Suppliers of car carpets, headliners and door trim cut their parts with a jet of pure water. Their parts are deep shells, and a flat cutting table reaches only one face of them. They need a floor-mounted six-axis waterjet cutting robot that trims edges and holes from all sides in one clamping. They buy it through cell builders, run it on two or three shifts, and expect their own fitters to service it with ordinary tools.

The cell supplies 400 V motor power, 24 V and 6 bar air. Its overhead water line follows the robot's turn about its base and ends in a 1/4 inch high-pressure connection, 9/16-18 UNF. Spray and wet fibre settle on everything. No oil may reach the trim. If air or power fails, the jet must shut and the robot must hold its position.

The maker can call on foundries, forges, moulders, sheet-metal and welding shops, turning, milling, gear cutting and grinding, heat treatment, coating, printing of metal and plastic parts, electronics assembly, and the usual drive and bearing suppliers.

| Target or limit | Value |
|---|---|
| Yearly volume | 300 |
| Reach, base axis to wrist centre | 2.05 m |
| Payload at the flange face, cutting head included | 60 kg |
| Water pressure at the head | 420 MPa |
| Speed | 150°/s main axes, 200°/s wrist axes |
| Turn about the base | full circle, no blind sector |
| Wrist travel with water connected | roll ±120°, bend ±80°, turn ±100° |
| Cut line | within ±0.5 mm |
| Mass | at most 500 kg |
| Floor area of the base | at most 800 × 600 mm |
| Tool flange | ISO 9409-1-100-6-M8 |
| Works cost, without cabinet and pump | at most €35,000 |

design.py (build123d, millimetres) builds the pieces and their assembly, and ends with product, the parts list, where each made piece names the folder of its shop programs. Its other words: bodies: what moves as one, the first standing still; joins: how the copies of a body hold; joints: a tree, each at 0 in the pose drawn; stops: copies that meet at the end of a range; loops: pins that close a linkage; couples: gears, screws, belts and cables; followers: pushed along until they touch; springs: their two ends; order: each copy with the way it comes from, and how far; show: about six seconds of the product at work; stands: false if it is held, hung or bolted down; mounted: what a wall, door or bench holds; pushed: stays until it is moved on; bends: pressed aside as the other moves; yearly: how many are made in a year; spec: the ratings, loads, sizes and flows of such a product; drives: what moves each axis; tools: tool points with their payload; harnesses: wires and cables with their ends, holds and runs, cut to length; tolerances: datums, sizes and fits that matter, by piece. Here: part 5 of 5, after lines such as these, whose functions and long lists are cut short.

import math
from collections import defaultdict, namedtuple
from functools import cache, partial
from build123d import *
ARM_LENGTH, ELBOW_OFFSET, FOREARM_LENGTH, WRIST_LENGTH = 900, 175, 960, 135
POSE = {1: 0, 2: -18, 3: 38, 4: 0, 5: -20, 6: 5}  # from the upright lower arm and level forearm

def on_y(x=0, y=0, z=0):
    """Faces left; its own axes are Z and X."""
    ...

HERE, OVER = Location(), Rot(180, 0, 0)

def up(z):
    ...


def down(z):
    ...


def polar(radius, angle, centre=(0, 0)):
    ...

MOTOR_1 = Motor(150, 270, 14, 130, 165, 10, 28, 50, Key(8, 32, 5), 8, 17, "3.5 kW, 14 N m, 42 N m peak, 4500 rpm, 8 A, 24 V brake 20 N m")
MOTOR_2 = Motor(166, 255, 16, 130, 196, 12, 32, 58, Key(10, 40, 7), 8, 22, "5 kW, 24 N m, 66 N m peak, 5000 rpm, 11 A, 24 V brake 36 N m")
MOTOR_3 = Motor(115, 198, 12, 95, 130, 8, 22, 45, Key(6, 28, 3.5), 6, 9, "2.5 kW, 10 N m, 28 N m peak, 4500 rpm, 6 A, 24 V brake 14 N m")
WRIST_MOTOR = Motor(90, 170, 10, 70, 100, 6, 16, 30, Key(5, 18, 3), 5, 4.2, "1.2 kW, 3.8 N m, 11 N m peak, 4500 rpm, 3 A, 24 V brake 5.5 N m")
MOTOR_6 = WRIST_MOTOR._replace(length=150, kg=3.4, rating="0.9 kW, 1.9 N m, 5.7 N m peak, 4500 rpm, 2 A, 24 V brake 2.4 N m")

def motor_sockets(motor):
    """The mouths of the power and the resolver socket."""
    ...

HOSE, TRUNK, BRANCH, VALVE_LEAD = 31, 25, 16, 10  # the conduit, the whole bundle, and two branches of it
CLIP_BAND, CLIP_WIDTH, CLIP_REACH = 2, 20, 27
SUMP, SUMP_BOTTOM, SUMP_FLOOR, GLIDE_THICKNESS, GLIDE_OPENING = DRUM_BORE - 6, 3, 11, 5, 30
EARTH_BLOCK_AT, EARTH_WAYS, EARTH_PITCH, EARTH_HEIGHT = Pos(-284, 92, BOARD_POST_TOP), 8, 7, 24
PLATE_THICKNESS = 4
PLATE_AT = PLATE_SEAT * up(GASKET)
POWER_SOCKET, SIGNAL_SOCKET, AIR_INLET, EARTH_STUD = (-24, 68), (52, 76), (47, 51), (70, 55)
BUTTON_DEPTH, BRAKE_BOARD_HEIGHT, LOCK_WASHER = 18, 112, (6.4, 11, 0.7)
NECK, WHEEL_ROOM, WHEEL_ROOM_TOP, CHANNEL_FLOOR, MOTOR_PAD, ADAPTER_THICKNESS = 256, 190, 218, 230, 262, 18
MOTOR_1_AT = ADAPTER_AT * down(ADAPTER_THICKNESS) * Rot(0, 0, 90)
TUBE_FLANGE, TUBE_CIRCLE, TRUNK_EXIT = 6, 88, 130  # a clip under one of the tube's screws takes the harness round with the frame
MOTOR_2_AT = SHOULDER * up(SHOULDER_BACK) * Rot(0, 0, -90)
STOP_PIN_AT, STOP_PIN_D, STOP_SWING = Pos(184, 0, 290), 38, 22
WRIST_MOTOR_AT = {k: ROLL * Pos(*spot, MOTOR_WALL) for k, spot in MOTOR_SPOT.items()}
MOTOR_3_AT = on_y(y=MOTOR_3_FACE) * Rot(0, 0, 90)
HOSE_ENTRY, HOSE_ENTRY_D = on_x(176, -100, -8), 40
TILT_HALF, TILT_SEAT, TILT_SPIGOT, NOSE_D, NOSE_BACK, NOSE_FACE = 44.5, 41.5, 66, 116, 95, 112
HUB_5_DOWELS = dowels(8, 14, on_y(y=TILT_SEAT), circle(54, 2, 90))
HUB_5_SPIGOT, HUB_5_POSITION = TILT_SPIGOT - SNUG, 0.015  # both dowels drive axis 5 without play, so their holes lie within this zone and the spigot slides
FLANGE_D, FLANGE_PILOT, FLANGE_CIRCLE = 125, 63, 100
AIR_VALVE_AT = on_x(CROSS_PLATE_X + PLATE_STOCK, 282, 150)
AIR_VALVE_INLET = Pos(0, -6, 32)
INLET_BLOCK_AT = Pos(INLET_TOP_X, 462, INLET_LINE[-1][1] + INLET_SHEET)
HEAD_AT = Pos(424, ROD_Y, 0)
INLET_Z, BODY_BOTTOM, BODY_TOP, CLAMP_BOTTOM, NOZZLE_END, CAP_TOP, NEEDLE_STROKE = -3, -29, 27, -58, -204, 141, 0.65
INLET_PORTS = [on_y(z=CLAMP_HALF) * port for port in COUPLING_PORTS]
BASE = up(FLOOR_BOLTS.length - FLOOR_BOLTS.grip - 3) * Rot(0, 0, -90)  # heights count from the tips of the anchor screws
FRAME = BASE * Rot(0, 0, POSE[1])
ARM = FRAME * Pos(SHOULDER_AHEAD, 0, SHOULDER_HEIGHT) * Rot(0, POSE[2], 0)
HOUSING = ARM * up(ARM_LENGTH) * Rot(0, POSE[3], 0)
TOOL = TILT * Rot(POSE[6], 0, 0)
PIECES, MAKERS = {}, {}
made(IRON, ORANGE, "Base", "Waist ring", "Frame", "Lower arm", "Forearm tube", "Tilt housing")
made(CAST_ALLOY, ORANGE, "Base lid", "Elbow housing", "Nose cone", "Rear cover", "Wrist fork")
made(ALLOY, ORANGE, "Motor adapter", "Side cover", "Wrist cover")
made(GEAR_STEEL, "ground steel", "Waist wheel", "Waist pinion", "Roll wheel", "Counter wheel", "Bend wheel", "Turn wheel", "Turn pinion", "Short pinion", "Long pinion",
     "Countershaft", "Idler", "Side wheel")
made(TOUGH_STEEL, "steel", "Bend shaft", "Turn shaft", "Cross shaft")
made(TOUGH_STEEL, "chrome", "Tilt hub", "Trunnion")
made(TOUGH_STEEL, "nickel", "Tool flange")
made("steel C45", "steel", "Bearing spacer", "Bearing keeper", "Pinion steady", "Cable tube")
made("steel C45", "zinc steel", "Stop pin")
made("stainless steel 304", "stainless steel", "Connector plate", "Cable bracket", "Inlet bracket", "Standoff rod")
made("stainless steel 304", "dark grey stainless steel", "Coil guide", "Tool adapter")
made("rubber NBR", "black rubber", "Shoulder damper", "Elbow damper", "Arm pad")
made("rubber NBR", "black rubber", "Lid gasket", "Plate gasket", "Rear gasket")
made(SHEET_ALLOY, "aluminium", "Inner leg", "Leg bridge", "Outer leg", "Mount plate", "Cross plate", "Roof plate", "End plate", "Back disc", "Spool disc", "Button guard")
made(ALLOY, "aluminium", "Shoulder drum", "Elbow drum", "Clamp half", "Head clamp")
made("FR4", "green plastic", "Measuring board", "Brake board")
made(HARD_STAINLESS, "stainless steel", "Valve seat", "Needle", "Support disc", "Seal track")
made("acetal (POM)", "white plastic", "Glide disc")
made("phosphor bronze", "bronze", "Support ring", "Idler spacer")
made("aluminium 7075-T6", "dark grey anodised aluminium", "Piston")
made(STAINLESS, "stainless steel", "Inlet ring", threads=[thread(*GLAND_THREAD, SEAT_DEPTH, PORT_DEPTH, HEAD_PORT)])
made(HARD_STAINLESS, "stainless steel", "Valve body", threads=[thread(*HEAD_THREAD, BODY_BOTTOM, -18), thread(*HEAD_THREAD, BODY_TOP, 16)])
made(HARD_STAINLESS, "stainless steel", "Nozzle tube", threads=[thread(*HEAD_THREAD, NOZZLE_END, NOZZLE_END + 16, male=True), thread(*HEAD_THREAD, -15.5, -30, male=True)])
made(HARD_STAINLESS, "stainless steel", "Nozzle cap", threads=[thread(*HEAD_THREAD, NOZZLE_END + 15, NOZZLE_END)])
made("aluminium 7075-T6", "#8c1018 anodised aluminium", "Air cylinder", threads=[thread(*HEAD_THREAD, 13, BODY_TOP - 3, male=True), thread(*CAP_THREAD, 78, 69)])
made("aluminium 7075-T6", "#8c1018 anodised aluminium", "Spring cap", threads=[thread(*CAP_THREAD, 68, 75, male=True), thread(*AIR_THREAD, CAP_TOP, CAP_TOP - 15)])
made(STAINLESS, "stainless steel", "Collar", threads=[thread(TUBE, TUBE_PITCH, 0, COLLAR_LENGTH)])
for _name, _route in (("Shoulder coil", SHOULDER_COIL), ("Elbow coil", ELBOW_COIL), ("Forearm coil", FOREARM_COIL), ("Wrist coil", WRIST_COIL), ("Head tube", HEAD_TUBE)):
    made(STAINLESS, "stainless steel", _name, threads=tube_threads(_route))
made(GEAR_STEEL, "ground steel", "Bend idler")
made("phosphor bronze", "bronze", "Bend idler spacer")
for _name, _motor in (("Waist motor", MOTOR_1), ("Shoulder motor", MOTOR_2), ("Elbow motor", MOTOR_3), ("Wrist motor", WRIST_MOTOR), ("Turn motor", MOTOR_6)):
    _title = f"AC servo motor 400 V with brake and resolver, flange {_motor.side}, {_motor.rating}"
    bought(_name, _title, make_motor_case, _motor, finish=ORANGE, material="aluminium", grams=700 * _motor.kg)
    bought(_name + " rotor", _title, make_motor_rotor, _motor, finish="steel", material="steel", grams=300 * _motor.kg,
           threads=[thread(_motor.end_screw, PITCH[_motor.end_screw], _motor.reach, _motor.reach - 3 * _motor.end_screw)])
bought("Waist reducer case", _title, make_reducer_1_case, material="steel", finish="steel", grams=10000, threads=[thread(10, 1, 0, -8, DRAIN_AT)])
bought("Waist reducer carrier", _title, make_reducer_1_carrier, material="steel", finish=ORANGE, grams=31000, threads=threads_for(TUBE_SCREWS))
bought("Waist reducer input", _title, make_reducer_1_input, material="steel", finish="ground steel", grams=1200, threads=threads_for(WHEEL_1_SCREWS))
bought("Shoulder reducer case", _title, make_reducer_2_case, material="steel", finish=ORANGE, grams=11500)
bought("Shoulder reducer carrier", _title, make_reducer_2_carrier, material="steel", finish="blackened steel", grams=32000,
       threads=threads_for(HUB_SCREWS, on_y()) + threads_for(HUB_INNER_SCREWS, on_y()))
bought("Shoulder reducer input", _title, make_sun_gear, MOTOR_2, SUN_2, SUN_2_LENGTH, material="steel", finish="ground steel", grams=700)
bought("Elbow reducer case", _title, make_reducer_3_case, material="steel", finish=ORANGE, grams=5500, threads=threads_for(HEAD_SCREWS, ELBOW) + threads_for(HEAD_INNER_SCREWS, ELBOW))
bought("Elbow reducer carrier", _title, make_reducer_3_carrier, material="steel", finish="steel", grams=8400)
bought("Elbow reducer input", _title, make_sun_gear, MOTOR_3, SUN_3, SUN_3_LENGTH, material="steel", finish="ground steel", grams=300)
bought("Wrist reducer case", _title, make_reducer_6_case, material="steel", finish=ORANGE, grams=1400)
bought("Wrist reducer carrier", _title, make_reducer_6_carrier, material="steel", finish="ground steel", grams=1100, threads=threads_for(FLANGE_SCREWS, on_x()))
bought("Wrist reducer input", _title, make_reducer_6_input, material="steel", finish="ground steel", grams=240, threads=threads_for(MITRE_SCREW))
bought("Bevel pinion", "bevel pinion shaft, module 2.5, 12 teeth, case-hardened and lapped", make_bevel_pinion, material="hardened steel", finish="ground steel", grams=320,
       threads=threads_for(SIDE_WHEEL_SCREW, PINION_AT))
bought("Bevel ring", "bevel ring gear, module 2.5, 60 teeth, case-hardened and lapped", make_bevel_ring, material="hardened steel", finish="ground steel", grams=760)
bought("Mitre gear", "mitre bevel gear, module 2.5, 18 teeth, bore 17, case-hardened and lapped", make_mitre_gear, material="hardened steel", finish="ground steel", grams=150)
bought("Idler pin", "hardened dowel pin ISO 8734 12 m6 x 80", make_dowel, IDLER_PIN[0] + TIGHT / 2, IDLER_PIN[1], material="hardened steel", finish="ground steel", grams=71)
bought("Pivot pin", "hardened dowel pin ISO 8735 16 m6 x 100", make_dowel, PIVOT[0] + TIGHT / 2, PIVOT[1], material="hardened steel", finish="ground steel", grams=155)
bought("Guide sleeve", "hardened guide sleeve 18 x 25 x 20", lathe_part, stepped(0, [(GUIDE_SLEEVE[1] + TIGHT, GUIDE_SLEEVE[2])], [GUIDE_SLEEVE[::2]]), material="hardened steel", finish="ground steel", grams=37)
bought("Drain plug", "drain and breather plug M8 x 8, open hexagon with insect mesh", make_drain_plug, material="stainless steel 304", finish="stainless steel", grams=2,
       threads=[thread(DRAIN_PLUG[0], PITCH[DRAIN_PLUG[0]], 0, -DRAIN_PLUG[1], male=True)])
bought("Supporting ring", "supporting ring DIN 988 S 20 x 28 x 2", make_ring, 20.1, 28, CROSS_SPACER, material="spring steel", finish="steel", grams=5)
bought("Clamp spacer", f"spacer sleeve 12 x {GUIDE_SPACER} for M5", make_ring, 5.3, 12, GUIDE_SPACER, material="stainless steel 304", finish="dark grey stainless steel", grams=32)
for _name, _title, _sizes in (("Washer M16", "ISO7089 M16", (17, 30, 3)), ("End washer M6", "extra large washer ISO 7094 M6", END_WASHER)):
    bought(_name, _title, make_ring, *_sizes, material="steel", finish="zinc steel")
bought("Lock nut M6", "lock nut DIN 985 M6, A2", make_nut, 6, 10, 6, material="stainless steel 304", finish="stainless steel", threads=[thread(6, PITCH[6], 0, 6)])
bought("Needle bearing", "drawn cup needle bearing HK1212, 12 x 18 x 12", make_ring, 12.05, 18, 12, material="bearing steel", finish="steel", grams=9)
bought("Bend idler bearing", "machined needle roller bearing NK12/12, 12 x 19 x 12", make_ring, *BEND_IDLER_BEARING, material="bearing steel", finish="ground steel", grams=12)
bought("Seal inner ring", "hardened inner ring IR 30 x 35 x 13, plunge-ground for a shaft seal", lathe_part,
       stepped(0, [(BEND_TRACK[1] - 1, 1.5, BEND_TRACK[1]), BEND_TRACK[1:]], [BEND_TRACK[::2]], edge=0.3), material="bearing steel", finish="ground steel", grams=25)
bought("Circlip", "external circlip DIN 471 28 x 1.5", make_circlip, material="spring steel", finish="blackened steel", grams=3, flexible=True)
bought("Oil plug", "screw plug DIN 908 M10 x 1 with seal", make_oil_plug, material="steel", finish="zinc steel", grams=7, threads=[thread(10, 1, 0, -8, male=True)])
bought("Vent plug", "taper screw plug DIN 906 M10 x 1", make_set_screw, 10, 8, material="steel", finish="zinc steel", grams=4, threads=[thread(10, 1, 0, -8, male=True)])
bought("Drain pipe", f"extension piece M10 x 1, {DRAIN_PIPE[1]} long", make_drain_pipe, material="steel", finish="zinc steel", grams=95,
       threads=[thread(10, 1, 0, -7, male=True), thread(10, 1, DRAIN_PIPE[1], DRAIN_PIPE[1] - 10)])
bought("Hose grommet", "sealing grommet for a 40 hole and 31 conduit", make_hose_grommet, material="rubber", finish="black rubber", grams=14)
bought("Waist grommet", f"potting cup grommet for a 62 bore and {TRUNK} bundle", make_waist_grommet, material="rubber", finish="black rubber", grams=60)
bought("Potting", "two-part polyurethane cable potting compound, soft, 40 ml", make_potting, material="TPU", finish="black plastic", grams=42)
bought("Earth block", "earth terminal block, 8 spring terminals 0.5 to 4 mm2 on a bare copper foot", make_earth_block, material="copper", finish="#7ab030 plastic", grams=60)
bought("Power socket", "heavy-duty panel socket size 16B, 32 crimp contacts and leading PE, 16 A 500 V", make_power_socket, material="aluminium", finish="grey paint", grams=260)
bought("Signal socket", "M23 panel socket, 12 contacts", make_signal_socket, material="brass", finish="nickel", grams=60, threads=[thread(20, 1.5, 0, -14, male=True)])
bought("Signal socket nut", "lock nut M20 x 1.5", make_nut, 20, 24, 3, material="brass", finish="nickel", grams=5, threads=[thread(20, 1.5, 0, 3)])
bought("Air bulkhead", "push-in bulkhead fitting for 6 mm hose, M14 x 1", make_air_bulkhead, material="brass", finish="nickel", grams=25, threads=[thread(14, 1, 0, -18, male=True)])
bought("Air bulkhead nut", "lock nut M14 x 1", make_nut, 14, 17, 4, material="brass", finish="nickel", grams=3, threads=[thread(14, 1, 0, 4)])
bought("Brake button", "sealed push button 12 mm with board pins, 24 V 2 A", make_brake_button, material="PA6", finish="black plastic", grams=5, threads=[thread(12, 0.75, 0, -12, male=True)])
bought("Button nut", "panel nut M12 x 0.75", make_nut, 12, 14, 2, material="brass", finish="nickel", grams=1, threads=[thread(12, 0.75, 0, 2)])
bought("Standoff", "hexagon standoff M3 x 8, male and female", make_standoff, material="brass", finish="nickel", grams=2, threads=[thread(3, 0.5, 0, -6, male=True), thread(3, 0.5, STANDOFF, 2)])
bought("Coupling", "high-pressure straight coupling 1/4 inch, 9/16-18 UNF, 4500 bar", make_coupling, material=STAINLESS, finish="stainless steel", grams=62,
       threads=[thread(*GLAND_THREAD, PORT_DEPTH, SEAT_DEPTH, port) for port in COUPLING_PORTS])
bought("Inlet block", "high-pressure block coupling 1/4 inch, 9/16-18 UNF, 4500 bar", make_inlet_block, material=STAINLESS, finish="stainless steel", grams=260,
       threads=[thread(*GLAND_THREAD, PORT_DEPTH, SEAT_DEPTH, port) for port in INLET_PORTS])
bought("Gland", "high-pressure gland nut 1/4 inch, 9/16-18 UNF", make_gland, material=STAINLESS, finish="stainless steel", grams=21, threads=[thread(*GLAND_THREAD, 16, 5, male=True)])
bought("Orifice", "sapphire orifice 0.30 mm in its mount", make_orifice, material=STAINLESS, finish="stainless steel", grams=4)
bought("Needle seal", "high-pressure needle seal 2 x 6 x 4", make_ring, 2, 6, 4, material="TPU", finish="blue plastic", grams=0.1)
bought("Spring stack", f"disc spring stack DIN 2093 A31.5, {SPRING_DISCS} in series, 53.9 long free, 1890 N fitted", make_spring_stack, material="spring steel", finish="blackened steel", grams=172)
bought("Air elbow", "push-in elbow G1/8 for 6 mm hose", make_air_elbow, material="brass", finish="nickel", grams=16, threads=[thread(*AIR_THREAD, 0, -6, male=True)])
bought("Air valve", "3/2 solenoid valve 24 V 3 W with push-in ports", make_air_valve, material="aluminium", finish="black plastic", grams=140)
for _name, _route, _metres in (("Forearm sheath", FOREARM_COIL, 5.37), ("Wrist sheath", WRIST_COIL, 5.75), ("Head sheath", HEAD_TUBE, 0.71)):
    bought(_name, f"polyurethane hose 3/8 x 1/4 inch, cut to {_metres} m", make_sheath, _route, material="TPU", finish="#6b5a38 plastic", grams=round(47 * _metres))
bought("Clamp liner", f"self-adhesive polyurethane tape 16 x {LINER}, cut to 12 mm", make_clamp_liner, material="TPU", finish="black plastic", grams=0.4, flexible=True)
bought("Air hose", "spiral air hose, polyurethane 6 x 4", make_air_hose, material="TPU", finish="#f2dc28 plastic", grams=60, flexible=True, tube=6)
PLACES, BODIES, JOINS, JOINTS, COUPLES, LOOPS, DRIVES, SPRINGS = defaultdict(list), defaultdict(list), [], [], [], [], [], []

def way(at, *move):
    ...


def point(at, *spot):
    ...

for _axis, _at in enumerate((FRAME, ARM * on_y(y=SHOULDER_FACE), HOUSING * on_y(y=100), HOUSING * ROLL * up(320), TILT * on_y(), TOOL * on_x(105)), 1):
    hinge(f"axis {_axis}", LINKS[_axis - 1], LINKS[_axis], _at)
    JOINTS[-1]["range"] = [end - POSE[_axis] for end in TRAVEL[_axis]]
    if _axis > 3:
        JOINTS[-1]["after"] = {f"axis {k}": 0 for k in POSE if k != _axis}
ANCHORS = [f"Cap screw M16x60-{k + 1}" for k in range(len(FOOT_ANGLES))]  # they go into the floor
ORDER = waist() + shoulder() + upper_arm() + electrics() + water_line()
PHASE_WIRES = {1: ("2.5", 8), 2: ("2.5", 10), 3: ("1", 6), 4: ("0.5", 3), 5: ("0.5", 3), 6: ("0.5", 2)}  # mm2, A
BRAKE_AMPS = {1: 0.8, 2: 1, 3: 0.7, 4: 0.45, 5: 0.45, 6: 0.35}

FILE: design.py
CORE_COLOURS = ("white", "brown", "green", "yellow", "grey", "pink", "black")  # the last is the screen's sleeved drain wire
# The harness turns as one with the frame from the potting down to the clip under the cable tube. From there a greased spiral of two turns in the base's drum
# takes axis 1's travel by bending, as a clock spring does. This stretch is clipped and coiled as the waist is lowered onto the base, though the harness is listed at one step
TRUNK_LENGTH, TRUNK_LEVEL = 1520, SUMP_FLOOR + GLIDE_THICKNESS + 13
TRUNK_SPIRAL = [(20, 100, 57), (55, 122, 57), (95, 110, 55), (140, 88, 46)] + [(185 + 45 * k, 70 + 7 * k, TRUNK_LEVEL) for k in range(13)]  # angle from the clip, radius, height
MOTOR_LEADS = {1: ("motors", 345, 360), 2: ("motors", 300, 345), 3: ("belly", 110, 105), 4: ("rear", 115, 130), 5: ("rear", 220, 215), 6: ("rear", 110, 140)}  # from, power, resolver
MOTORS = {1: ("Waist motor-1", MOTOR_1, FRAME * MOTOR_1_AT), 2: ("Shoulder motor-1", MOTOR_2, FRAME * MOTOR_2_AT), 3: ("Elbow motor-1", MOTOR_3, HOUSING * MOTOR_3_AT),
          **{k: (f"Wrist motor-{6 - k}", WRIST_MOTOR, HOUSING * WRIST_MOTOR_AT[k]) for k in (4, 5)}, 6: ("Turn motor-1", MOTOR_6, HOUSING * WRIST_MOTOR_AT[6])}


def resolver_nets(axis):
    """Three twisted pairs and their screen."""
    return [pair + sign for pair in ("EXCA" if axis < 4 else "EXCB", f"SIN{axis}", f"COS{axis}") for sign in "+-"] + ["SCREEN"]


def end(copy, by, at, **more):
    return {"on": copy, "by": by, "at": point(at, 0, 0, 0), "out": way(at, 0, 0, 1), "row": way(at, 0, 1, 0), **more}


def hold(d, number):
    at = PLACES[f"Hose clip {d}"][number - 1]
    return {"by": f"Hose clip {d}-{number}", "at": point(at, 0, 0, d / 2 + CLIP_BAND), "along": way(at, 0, 1, 0)}


def led(link, *spots):
    return [point(link, *spot) for spot in spots]


def main_harness():
    inside = BASE * PLATE_AT
    ends = {"power": end("Power socket-1", "heavy-duty", inside * Pos(*POWER_SOCKET) * down(PLATE_THICKNESS - 12), drawn="Power socket-1", amps=16, mm2=2.5),
            "earth": end("Earth block-1", "ferrule", BASE * EARTH_BLOCK_AT * up(EARTH_HEIGHT) * Rot(0, 0, -90), pitch=EARTH_PITCH),
            "stud": {"on": "Nut M6-1", "by": "ring M6", "at": point(inside, *EARTH_STUD, -5.2 - LOCK_WASHER[2]), "out": way(inside, 0, 1, 0), "row": way(inside, 0, 0, -1)},
            "air in": end("Air bulkhead-1", "fitting", inside * Pos(*AIR_INLET) * down(PLATE_THICKNESS - 18)),
            "brake supply": {"board": "Brake board-1", "ref": "J1"}, "brakes": {"board": "Brake board-1", "ref": "J2"},
            "air out": end("Air valve-1", "fitting", HOUSING * AIR_VALVE_AT * AIR_VALVE_INLET, after="Spool disc-2"),
            "valve": end("Air valve-1", "M8 3", HOUSING * AIR_VALVE_AT * Pos(32, 0, 30), after="Spool disc-2")}
    holds = {"box": {"at": point(BASE, -290, 0, 112), "along": way(BASE, 1, 0, 0)}, "base": hold(TRUNK, 1), "tube": hold(TRUNK, 2),
             "waist": {"by": "Potting-1", "at": point(FRAME, 0, 0, CHANNEL_FLOOR - 6), "along": [0, 0, 1], "after": "Potting-1"},
             "motors": hold(BRANCH, 1), "frame": hold(HOSE, 1), "arm 1": hold(HOSE, 2), "arm 2": hold(HOSE, 3), "arm 3": hold(HOSE, 4), "elbow": hold(HOSE, 5), "clip": hold(VALVE_LEAD, 1),
             "belly": {"by": "Hose grommet-1", "at": point(HOUSING * HOSE_ENTRY, 0, 0, -5.5), "along": way(HOUSING, -1, 0, 0)}, "wall": hold(BRANCH, 2),
             "rear": {"at": point(HOUSING, -40, -128, 200), "along": way(HOUSING, -1, 0, 0)}}
    conduit = ["frame", 560, *led(FRAME, (5, 200, 300), (70, 245, 420), (135, 242, 560)), "arm 1", 425, *led(ARM, (0, 222, 250), (0, 196, 345), (0, 236, 465)), "arm 2", 199, "arm 3",
               550, *led(ARM, (40, 266, 880)), *led(HOUSING, (190, 215, 60), (265, 110, 20)), "elbow", 204, *led(HOUSING, (252, -72, 0)), "belly"]
    runs = [[name, length, "box"] for name, length in (("power", 125), ("earth", 135), ("stud", 160), ("air in", 135), ("brake supply", 95), ("brakes", 85))]
    runs += [["box", 105, "base"], {"via": ["base", TRUNK_LENGTH, *led(BASE, *((*polar(r, TRUNK_EXIT + angle), z) for angle, r, z in TRUNK_SPIRAL[::-1])), "tube"], "cover": "braid"},
             ["tube", 200, *led(FRAME, (*polar(-13, TRUNK_EXIT), 105)), "waist"],
             *({"via": ["waist", 135, to], "cover": "sleeve"} for to in ("frame", "motors")),
             {"via": conduit, "cover": "conduit 23"}, ["belly", 205, *led(HOUSING, (125, -115, 60)), "wall", 200, *led(HOUSING, (85, -130, 205)), "rear"],
             {"via": ["elbow", 175, *led(HOUSING, (268, -20, 12), (286, -55, 16), (306, -28, 20)), "clip", 320, *led(HOUSING, (298, 70, 45), (275, 140, 98), (256, 210, 112)), "bracket"], "cover": "sleeve"},
             ["bracket", 72, "air out"], ["bracket", 62, "valve"]]
    holds["bracket"] = {"at": point(HOUSING, 250, 275, 145), "along": way(HOUSING, 0, 1, 0)}
    wires = [["+24V", "power.19", "brake supply.1", "0.75 mm2 red", 4], ["0V", "power.20", "brake supply.2", "0.75 mm2 blue", 4], ["RELEASE", "power.21", "brake supply.3", "0.75 mm2 orange", 4],
             ["PE", "power.PE", "earth.7", "2.5 mm2 green-yellow"], ["PE", "earth.8", "stud.1", "2.5 mm2 green-yellow"]]
    cables = [{"kind": "PU hose 6x4 black", "d": 6, "from": "air in", "to": "air out"},
              {"kind": "2x0.25 robot cable", "d": 3.8, "from": "power", "to": "valve", "cores": [["VALVE", "22", "1", "brown", 0.13], ["VALVE 0V", "23", "3", "blue", 0.13]]}]
    for axis, (copy, motor, at) in MOTORS.items():
        power, resolver, (area, amps) = f"motor {axis}", f"resolver {axis}", PHASE_WIRES[axis]
        branch, *lengths = MOTOR_LEADS[axis]
        for name, plug, socket, length in zip((power, resolver), ("M23 6", "M12 8") if axis < 3 else ("Mini-Fit 2x3", "Micro-Fit 2x4"), motor_sockets(motor), lengths):
            ends[name] = end(copy, plug, at * socket, keyed="numbered sleeve and length", fitted_in_place=True)
            runs.append({"via": [branch, length, name], "cover": "sleeve"})
        ends[f"channel {axis}"] = {"board": "Measuring board-1", "ref": f"J{axis}", "keyed": "numbered sleeve"}
        runs.append([f"channel {axis}", 75 + 10 * abs(axis - 3.5), "box"])
        wires += [[f"{phase}{axis}", f"power.{3 * axis - 3 + k}", f"{power}.{k}", f"{area} mm2 flex 600 V {colour}", amps] for k, (phase, colour) in enumerate(zip("UVW", ("brown", "black", "grey")), 1)]
        wires += [["PE", f"earth.{axis}", f"{power}.4", f"{area} mm2 flex green-yellow"], [f"BRAKE{axis}", f"brakes.{axis}", f"{power}.5", "0.5 mm2 flex red", BRAKE_AMPS[axis]],
                  ["0V", f"brakes.{axis + 6}", f"{power}.6", "0.5 mm2 flex blue", BRAKE_AMPS[axis]]]
        cores = zip(resolver_nets(axis), CORE_COLOURS)
        cables.append({"kind": "7x0.14 screened robot cable", "d": 5, "from": f"channel {axis}", "to": resolver, "cores": [[net, str(k), str(k), colour, 0.02] for k, (net, colour) in enumerate(cores, 1)]})
    return {"name": "Main harness", "after": "@connector plate", "ends": ends, "holds": holds, "runs": runs, "wires": wires, "cables": cables}


def signal_lead():
    cores = zip(("+24V", "GND", "RX+", "RX-", "TX+", "TX-", "SCREEN"), CORE_COLOURS)
    return {"name": "Signal lead", "after": "@connector plate", "runs": [["socket", 200, "board"]],
            "ends": {"socket": end("Signal socket-1", "M23 12", BASE * PLATE_AT * Pos(*SIGNAL_SOCKET) * down(PLATE_THICKNESS - 14), drawn="Signal socket-1"), "board": {"board": "Measuring board-1", "ref": "J7"}},
            "cables": [{"kind": "7x0.14 screened cable", "d": 5, "from": "socket", "to": "board", "cores": [[net, str(k), str(k), colour, 0.1] for k, (net, colour) in enumerate(cores, 1)]}]}


def reach(waist_angle, shoulder_angle, elbow_angle, roll, turn, seconds):
    """A point of the cut, with the nozzle pointing down."""
    angles = (waist_angle, shoulder_angle, elbow_angle, roll, -shoulder_angle - elbow_angle, turn)
    return {"move": {f"axis {k}": angle - POSE[k] for k, angle in enumerate(angles, 1)}, "seconds": seconds}


def hub_5_tolerances(own, side, spigot):
    """Joint face and spigot are the datums of the dowel holes; side is 1 in the hub and -1 in the housing."""
    face = own.inverse() * on_y(y=TILT_SEAT)
    return {"datums": [point(face, *polar(spigot / 2 - 5, 30), 0), point(face, spigot / 2, 0, (TILT_HALF - TILT_SEAT) / 2)],
            "features": [{"at": point(own.inverse() * seat, 0, 0, side * HUB_5_DOWELS.length / 4), "size": "H7", "position": HUB_5_POSITION} for seat in HUB_5_DOWELS.seats]}

def copies(piece):
    shape = MAKERS[piece]()
    return [place * shape for place in PLACES[piece]]


if __name__ == "__main__":
    assembly = Compound(children=[
        *copies("Base"),  # Base
        *copies("Drain plug"),  # Drain plug
        *copies("Glide disc"),  # Glide disc
        *copies("Countersunk screw M8x12"),  # Countersunk screw M8x12
        *copies("Guide sleeve"),  # Guide sleeve
        *copies("Washer M16"),  # Washer M16
        *copies("Cap screw M16x60"),  # Cap screw M16x60
        *copies("Hose clip 25"),  # Hose clip 25
        *copies("Cap screw M6x12"),  # Cap screw M6x12
        *copies("Waist reducer case"),  # Waist reducer case
        *copies("Waist reducer carrier"),  # Waist reducer carrier
        *copies("Waist reducer input"),  # Waist reducer input
        *copies("O-ring 192x2"),  # O-ring 192x2
        *copies("Waist ring"),  # Waist ring
        *copies("Cap screw M12x40"),  # Cap screw M12x40
        *copies("Waist wheel"),  # Waist wheel
        *copies("Cap screw M6x30"),  # Cap screw M6x30
        *copies("Frame"),  # Frame
        *copies("Stop pin"),  # Stop pin
        *copies("Pivot pin"),  # Pivot pin
        *copies("Cap screw M12x100"),  # Cap screw M12x100
        *copies("Cable tube"),  # Cable tube
        *copies("O-ring 66x2"),  # O-ring 66x2
        *copies("Cap screw M6x16"),  # Cap screw M6x16
        *copies("Cap screw M6x20"),  # Cap screw M6x20
        *copies("Cap screw M12x30 painted"),  # Cap screw M12x30 painted
        *copies("Drain pipe"),  # Drain pipe
        *copies("Oil plug"),  # Oil plug
        *copies("Waist grommet"),  # Waist grommet
        *copies("Dowel 8x20"),  # Dowel 8x20
        *copies("Motor adapter"),  # Motor adapter
        *copies("Waist motor"),  # Waist motor
        *copies("Waist motor rotor"),  # Waist motor rotor
        *copies("O-ring 132x2"),  # O-ring 132x2
        *copies("Waist pinion"),  # Waist pinion
        *copies("Cap screw M8x55"),  # Cap screw M8x55
        *copies("Cap screw M10x50"),  # Cap screw M10x50
        *copies("Hose clip 16"),  # Hose clip 16
        *copies("Hose clip 31"),  # Hose clip 31
        *copies("Shoulder reducer case"),  # Shoulder reducer case
        *copies("Shoulder reducer carrier"),  # Shoulder reducer carrier
        *copies("O-ring 280x2"),  # O-ring 280x2
        *copies("O-ring 152x2"),  # O-ring 152x2
        *copies("Cap screw M12x40 painted"),  # Cap screw M12x40 painted
        *copies("Shoulder motor"),  # Shoulder motor
        *copies("Shoulder motor rotor"),  # Shoulder motor rotor
        *copies("Shoulder reducer input"),  # Shoulder reducer input
        *copies("Cap screw M8x110"),  # Cap screw M8x110
        *copies("Cap screw M12x35 painted"),  # Cap screw M12x35 painted
        *copies("Vent plug"),  # Vent plug
        *copies("Lower arm"),  # Lower arm
        *copies("Cap screw M10x80 painted"),  # Cap screw M10x80 painted
        *copies("Shoulder damper"),  # Shoulder damper
        *copies("Sleeve 8x16"),  # Sleeve 8x16
        *copies("Button screw M6x25"),  # Button screw M6x25
        *copies("Elbow damper"),  # Elbow damper
        *copies("Sleeve 8x12"),  # Sleeve 8x12
        *copies("Button screw M6x20"),  # Button screw M6x20
        *copies("Arm pad"),  # Arm pad
        *copies("Sleeve 10x10"),  # Sleeve 10x10
        *copies("Button screw M8x20"),  # Button screw M8x20
        *copies("Elbow housing"),  # Elbow housing
        *copies("Bearing 61900 inner ring"),  # Bearing 61900 inner ring
        *copies("Bearing 61900 outer ring"),  # Bearing 61900 outer ring
        *copies("Bearing 6202 inner ring"),  # Bearing 6202 inner ring
        *copies("Bearing 6202 outer ring"),  # Bearing 6202 outer ring
        *copies("Pinion steady"),  # Pinion steady
        *copies("Nose cone"),  # Nose cone
        *copies("Bearing 32918 inner ring"),  # Bearing 32918 inner ring
        *copies("Bearing 32918 outer ring"),  # Bearing 32918 outer ring
        *copies("Bearing NJ202 inner ring"),  # Bearing NJ202 inner ring
        *copies("Bearing NJ202 outer ring"),  # Bearing NJ202 outer ring
        *copies("Shaft seal 105x130x12"),  # Shaft seal 105x130x12
        *copies("Forearm tube"),  # Forearm tube
        *copies("Seal track"),  # Seal track
        *copies("Shim 90"),  # Shim 90
        *copies("Dowel 6x16"),  # Dowel 6x16
        *copies("Roll wheel"),  # Roll wheel
        *copies("Bearing 61906 inner ring"),  # Bearing 61906 inner ring
        *copies("Bearing 61906 outer ring"),  # Bearing 61906 outer ring
        *copies("Cap screw M8x25"),  # Cap screw M8x25
        *copies("Bend shaft"),  # Bend shaft
        *copies("Seal inner ring"),  # Seal inner ring
        *copies("Shaft seal 35x47x7"),  # Shaft seal 35x47x7
        *copies("Key 6x6x16"),  # Key 6x6x16
        *copies("Bend wheel"),  # Bend wheel
        *copies("Circlip"),  # Circlip
        *copies("Shaft seal 14x22x4"),  # Shaft seal 14x22x4
        *copies("Turn shaft"),  # Turn shaft
        *copies("Key 4x4x10"),  # Key 4x4x10
        *copies("Turn pinion"),  # Turn pinion
        *copies("Key 4x4x16"),  # Key 4x4x16
        *copies("Turn wheel"),  # Turn wheel
        *copies("Countershaft"),  # Countershaft
        *copies("Key 5x5x22"),  # Key 5x5x22
        *copies("Counter wheel"),  # Counter wheel
        *copies("Cap screw M8x30"),  # Cap screw M8x30
        *copies("Wrist fork"),  # Wrist fork
        *copies("Shaft seal 68x85x8"),  # Shaft seal 68x85x8
        *copies("Bearing 71814 inner ring"),  # Bearing 71814 inner ring
        *copies("Bearing 71814 outer ring"),  # Bearing 71814 outer ring
        *copies("Bevel pinion"),  # Bevel pinion
        *copies("Shim 20"),  # Shim 20
        *copies("Bearing 32004 inner ring"),  # Bearing 32004 inner ring
        *copies("Bearing 32004 outer ring"),  # Bearing 32004 outer ring
        *copies("Bearing spacer"),  # Bearing spacer
        *copies("Bearing keeper"),  # Bearing keeper
        *copies("Cap screw M4x16"),  # Cap screw M4x16
        *copies("Key 6x6x25"),  # Key 6x6x25
        *copies("Side wheel"),  # Side wheel
        *copies("End washer M6"),  # End washer M6
        *copies("Button screw M6x12"),  # Button screw M6x12
        *copies("Idler"),  # Idler
        *copies("Needle bearing"),  # Needle bearing
        *copies("Idler pin"),  # Idler pin
        *copies("Idler spacer"),  # Idler spacer
        *copies("Bend idler"),  # Bend idler
        *copies("Bend idler bearing"),  # Bend idler bearing
        *copies("Bend idler spacer"),  # Bend idler spacer
        *copies("Wrist reducer case"),  # Wrist reducer case
        *copies("Wrist reducer carrier"),  # Wrist reducer carrier
        *copies("Wrist reducer input"),  # Wrist reducer input
        *copies("Shim 17"),  # Shim 17
        *copies("Mitre gear"),  # Mitre gear
        *copies("Tilt housing"),  # Tilt housing
        *copies("Cap screw M5x12"),  # Cap screw M5x12
        *copies("Dowel 6x12"),  # Dowel 6x12
        *copies("Tool flange"),  # Tool flange
        *copies("Tilt hub"),  # Tilt hub
        *copies("Shim 70"),  # Shim 70
        *copies("Dowel 8x14"),  # Dowel 8x14
        *copies("Bevel ring"),  # Bevel ring
        *copies("Cap screw M5x16"),  # Cap screw M5x16
        *copies("Cross shaft"),  # Cross shaft
        *copies("Trunnion"),  # Trunnion
        *copies("Supporting ring"),  # Supporting ring
        *copies("Cap screw M4x40"),  # Cap screw M4x40
        *copies("Cap screw M6x50"),  # Cap screw M6x50
        *copies("O-ring 156x2"),  # O-ring 156x2
        *copies("Wrist cover"),  # Wrist cover
        *copies("Countersunk screw M4x14 painted"),  # Countersunk screw M4x14 painted
        *copies("Turn motor"),  # Turn motor
        *copies("Turn motor rotor"),  # Turn motor rotor
        *copies("O-ring 72x2"),  # O-ring 72x2
        *copies("Short pinion"),  # Short pinion
        *copies("Cap screw M5x50"),  # Cap screw M5x50
        *copies("Wrist motor"),  # Wrist motor
        *copies("Wrist motor rotor"),  # Wrist motor rotor
        *copies("Long pinion"),  # Long pinion
        *copies("Cap screw M5x70"),  # Cap screw M5x70
        *copies("Bearing 6004 inner ring"),  # Bearing 6004 inner ring
        *copies("Bearing 6004 outer ring"),  # Bearing 6004 outer ring
        *copies("Elbow reducer carrier"),  # Elbow reducer carrier
        *copies("Elbow reducer case"),  # Elbow reducer case
        *copies("O-ring 142x2"),  # O-ring 142x2
        *copies("O-ring 160x2"),  # O-ring 160x2
        *copies("Cap screw M10x80"),  # Cap screw M10x80
        *copies("Elbow motor"),  # Elbow motor
        *copies("Elbow motor rotor"),  # Elbow motor rotor
        *copies("O-ring 97x2"),  # O-ring 97x2
        *copies("Elbow reducer input"),  # Elbow reducer input
        *copies("Cap screw M6x80"),  # Cap screw M6x80
        *copies("Hose grommet"),  # Hose grommet
        *copies("Cable bracket"),  # Cable bracket
        *copies("Lock nut M6"),  # Lock nut M6
        *copies("Hose clip 10"),  # Hose clip 10
        *copies("Cap screw M8x50 painted"),  # Cap screw M8x50 painted
        *copies("Cap screw M8x40"),  # Cap screw M8x40
        *copies("Standoff"),  # Standoff
        *copies("Measuring board"),  # Measuring board
        *copies("Cap screw M3x6"),  # Cap screw M3x6
        *copies("Earth block"),  # Earth block
        *copies("Connector plate"),  # Connector plate
        *copies("Power socket"),  # Power socket
        *copies("Cap screw M4x8"),  # Cap screw M4x8
        *copies("Signal socket"),  # Signal socket
        *copies("Signal socket nut"),  # Signal socket nut
        *copies("Air bulkhead"),  # Air bulkhead
        *copies("Air bulkhead nut"),  # Air bulkhead nut
        *copies("Brake button"),  # Brake button
        *copies("Button nut"),  # Button nut
        *copies("Button guard"),  # Button guard
        *copies("Lock washer M6"),  # Lock washer M6
        *copies("Nut M6"),  # Nut M6
        *copies("Brake board"),  # Brake board
        *copies("Plate gasket"),  # Plate gasket
        *copies("Potting"),  # Potting
        *copies("Lid gasket"),  # Lid gasket
        *copies("Base lid"),  # Base lid
        *copies("Cap screw M6x16 painted"),  # Cap screw M6x16 painted
        *copies("Rear gasket"),  # Rear gasket
        *copies("Rear cover"),  # Rear cover
        *copies("Side cover"),  # Side cover
        *copies("Leg bridge"),  # Leg bridge
        *copies("Inner leg"),  # Inner leg
        *copies("Outer leg"),  # Outer leg
        *copies("Shoulder drum"),  # Shoulder drum
        *copies("Cap screw M6x25"),  # Cap screw M6x25
        *copies("Cap screw M8x20"),  # Cap screw M8x20
        *copies("Cross plate"),  # Cross plate
        *copies("Roof plate"),  # Roof plate
        *copies("Mount plate"),  # Mount plate
        *copies("End plate"),  # End plate
        *copies("Back disc"),  # Back disc
        *copies("Elbow drum"),  # Elbow drum
        *copies("Air valve"),  # Air valve
        *copies("Cap screw M4x30"),  # Cap screw M4x30
        *copies("Button screw M8x25"),  # Button screw M8x25
        *copies("Clamp half"),  # Clamp half
        *copies("Forearm coil"),  # Forearm coil
        *copies("Forearm sheath"),  # Forearm sheath
        *copies("Gland"),  # Gland
        *copies("Collar"),  # Collar
        *copies("Coupling"),  # Coupling
        *copies("Clamp liner"),  # Clamp liner
        *copies("Elbow coil"),  # Elbow coil
        *copies("Shoulder coil"),  # Shoulder coil
        *copies("Inlet bracket"),  # Inlet bracket
        *copies("Inlet block"),  # Inlet block
        *copies("Cap screw M5x35"),  # Cap screw M5x35
        *copies("Wrist coil"),  # Wrist coil
        *copies("Wrist sheath"),  # Wrist sheath
        *copies("Spool disc"),  # Spool disc
        *copies("Coil guide"),  # Coil guide
        *copies("Clamp spacer"),  # Clamp spacer
        *copies("Cap screw M5x90"),  # Cap screw M5x90
        *copies("Tool adapter"),  # Tool adapter
        *copies("Standoff rod"),  # Standoff rod
        *copies("Head clamp"),  # Head clamp
        *copies("Dowel 6x40"),  # Dowel 6x40
        *copies("Head tube"),  # Head tube
        *copies("Head sheath"),  # Head sheath
        *copies("Valve body"),  # Valve body
        *copies("Inlet ring"),  # Inlet ring
        *copies("Needle seal"),  # Needle seal
        *copies("Support ring"),  # Support ring
        *copies("Support disc"),  # Support disc
        *copies("Air cylinder"),  # Air cylinder
        *copies("Piston"),  # Piston
        *copies("Needle"),  # Needle
        *copies("O-ring 5.6x1.5"),  # O-ring 5.6x1.5
        *copies("O-ring 68x2.5"),  # O-ring 68x2.5
        *copies("O-ring 10.6x1.5"),  # O-ring 10.6x1.5
        *copies("Spring stack"),  # Spring stack
        *copies("Spring cap"),  # Spring cap
        *copies("Air elbow"),  # Air elbow
        *copies("Valve seat"),  # Valve seat
        *copies("Nozzle tube"),  # Nozzle tube
        *copies("Cap screw M6x35"),  # Cap screw M6x35
        *copies("Orifice"),  # Orifice
        *copies("Nozzle cap"),  # Nozzle cap
        *copies("Air hose"),  # Air hose
    ])

product = {
    "name": "Waterjet cutting robot",
    "yearly": 300,
    "pieces": PIECES,
    "bodies": dict(BODIES),
    "joins": JOINS,
    "joints": JOINTS,
    "couples": COUPLES,
    "loops": LOOPS,
    "drives": DRIVES,
    "bends": [["Air hose-1", "Forearm tube-1"], ["Air hose-1", "Wrist fork-1"]],
    "springs": SPRINGS,
    "stops": [{"joint": "needle", "at": 0, "between": ["Needle-1", "Valve seat-1"]}, {"joint": "needle", "at": NEEDLE_STROKE, "between": ["Piston-1", "Spring cap-1"]},
              *({"joint": "stop pin", "at": at, "between": ["Stop pin-1", "Frame-1"]} for at in (-STOP_SWING, STOP_SWING))],
    "followers": [{"joint": "stop pin", "between": ["Stop pin-1", "Waist ring-1"], "pushed": True}],
    "tools": [{"on": "Tool flange-1", "at": point(TOOL, WRIST_LENGTH, 0, 0), "payload_kg": 60}],
    "harnesses": [main_harness(), signal_lead()],
    "order": ORDER,
    "tolerances": {"Tilt hub": hub_5_tolerances(on_y(), 1, HUB_5_SPIGOT), "Tilt housing": hub_5_tolerances(HERE, -1, TILT_SPIGOT)},
    "stands": False,
    "mounted": ["Base-1", *ANCHORS],
    "show": [reach(-32, 24, 30, 0, 0, 1.4), {"move": {"needle": NEEDLE_STROKE}, "seconds": 0.1}, reach(0, 38, 8, 14, -8, 1.1), reach(32, 24, 30, -14, 8, 1.1),
             reach(0, 12, 44, 0, 0, 1), {"move": {"needle": 0}, "seconds": 0.1}, {"move": {f"axis {k}": 0 for k in POSE}, "seconds": 1.2}],
    "spec": {"grams": 450000,
             "volts": 400,
             "mates": [["Tool flange-1", f"PCD {FLANGE_CIRCLE}"]],
             "loads": [{"on": "Tool flange-1", "newtons": 600, "way": [0, 0, -1], "at": point(TOOL, WRIST_LENGTH, 0, 0)}, {"in": "Air cylinder-1", "bar": 7}],
             "flows": [{"of": "water", "bar": 4200, "in": point(FRAME * INLET_BLOCK_AT * INLET_PORTS[1], 0, 0, -1), "out": point(TOOL * HEAD_AT, 0, 0, NOZZLE_END - 9),
                        "open": {"needle": NEEDLE_STROKE}, "shut": {"needle": 0}, "bore": 0.3}]},
}
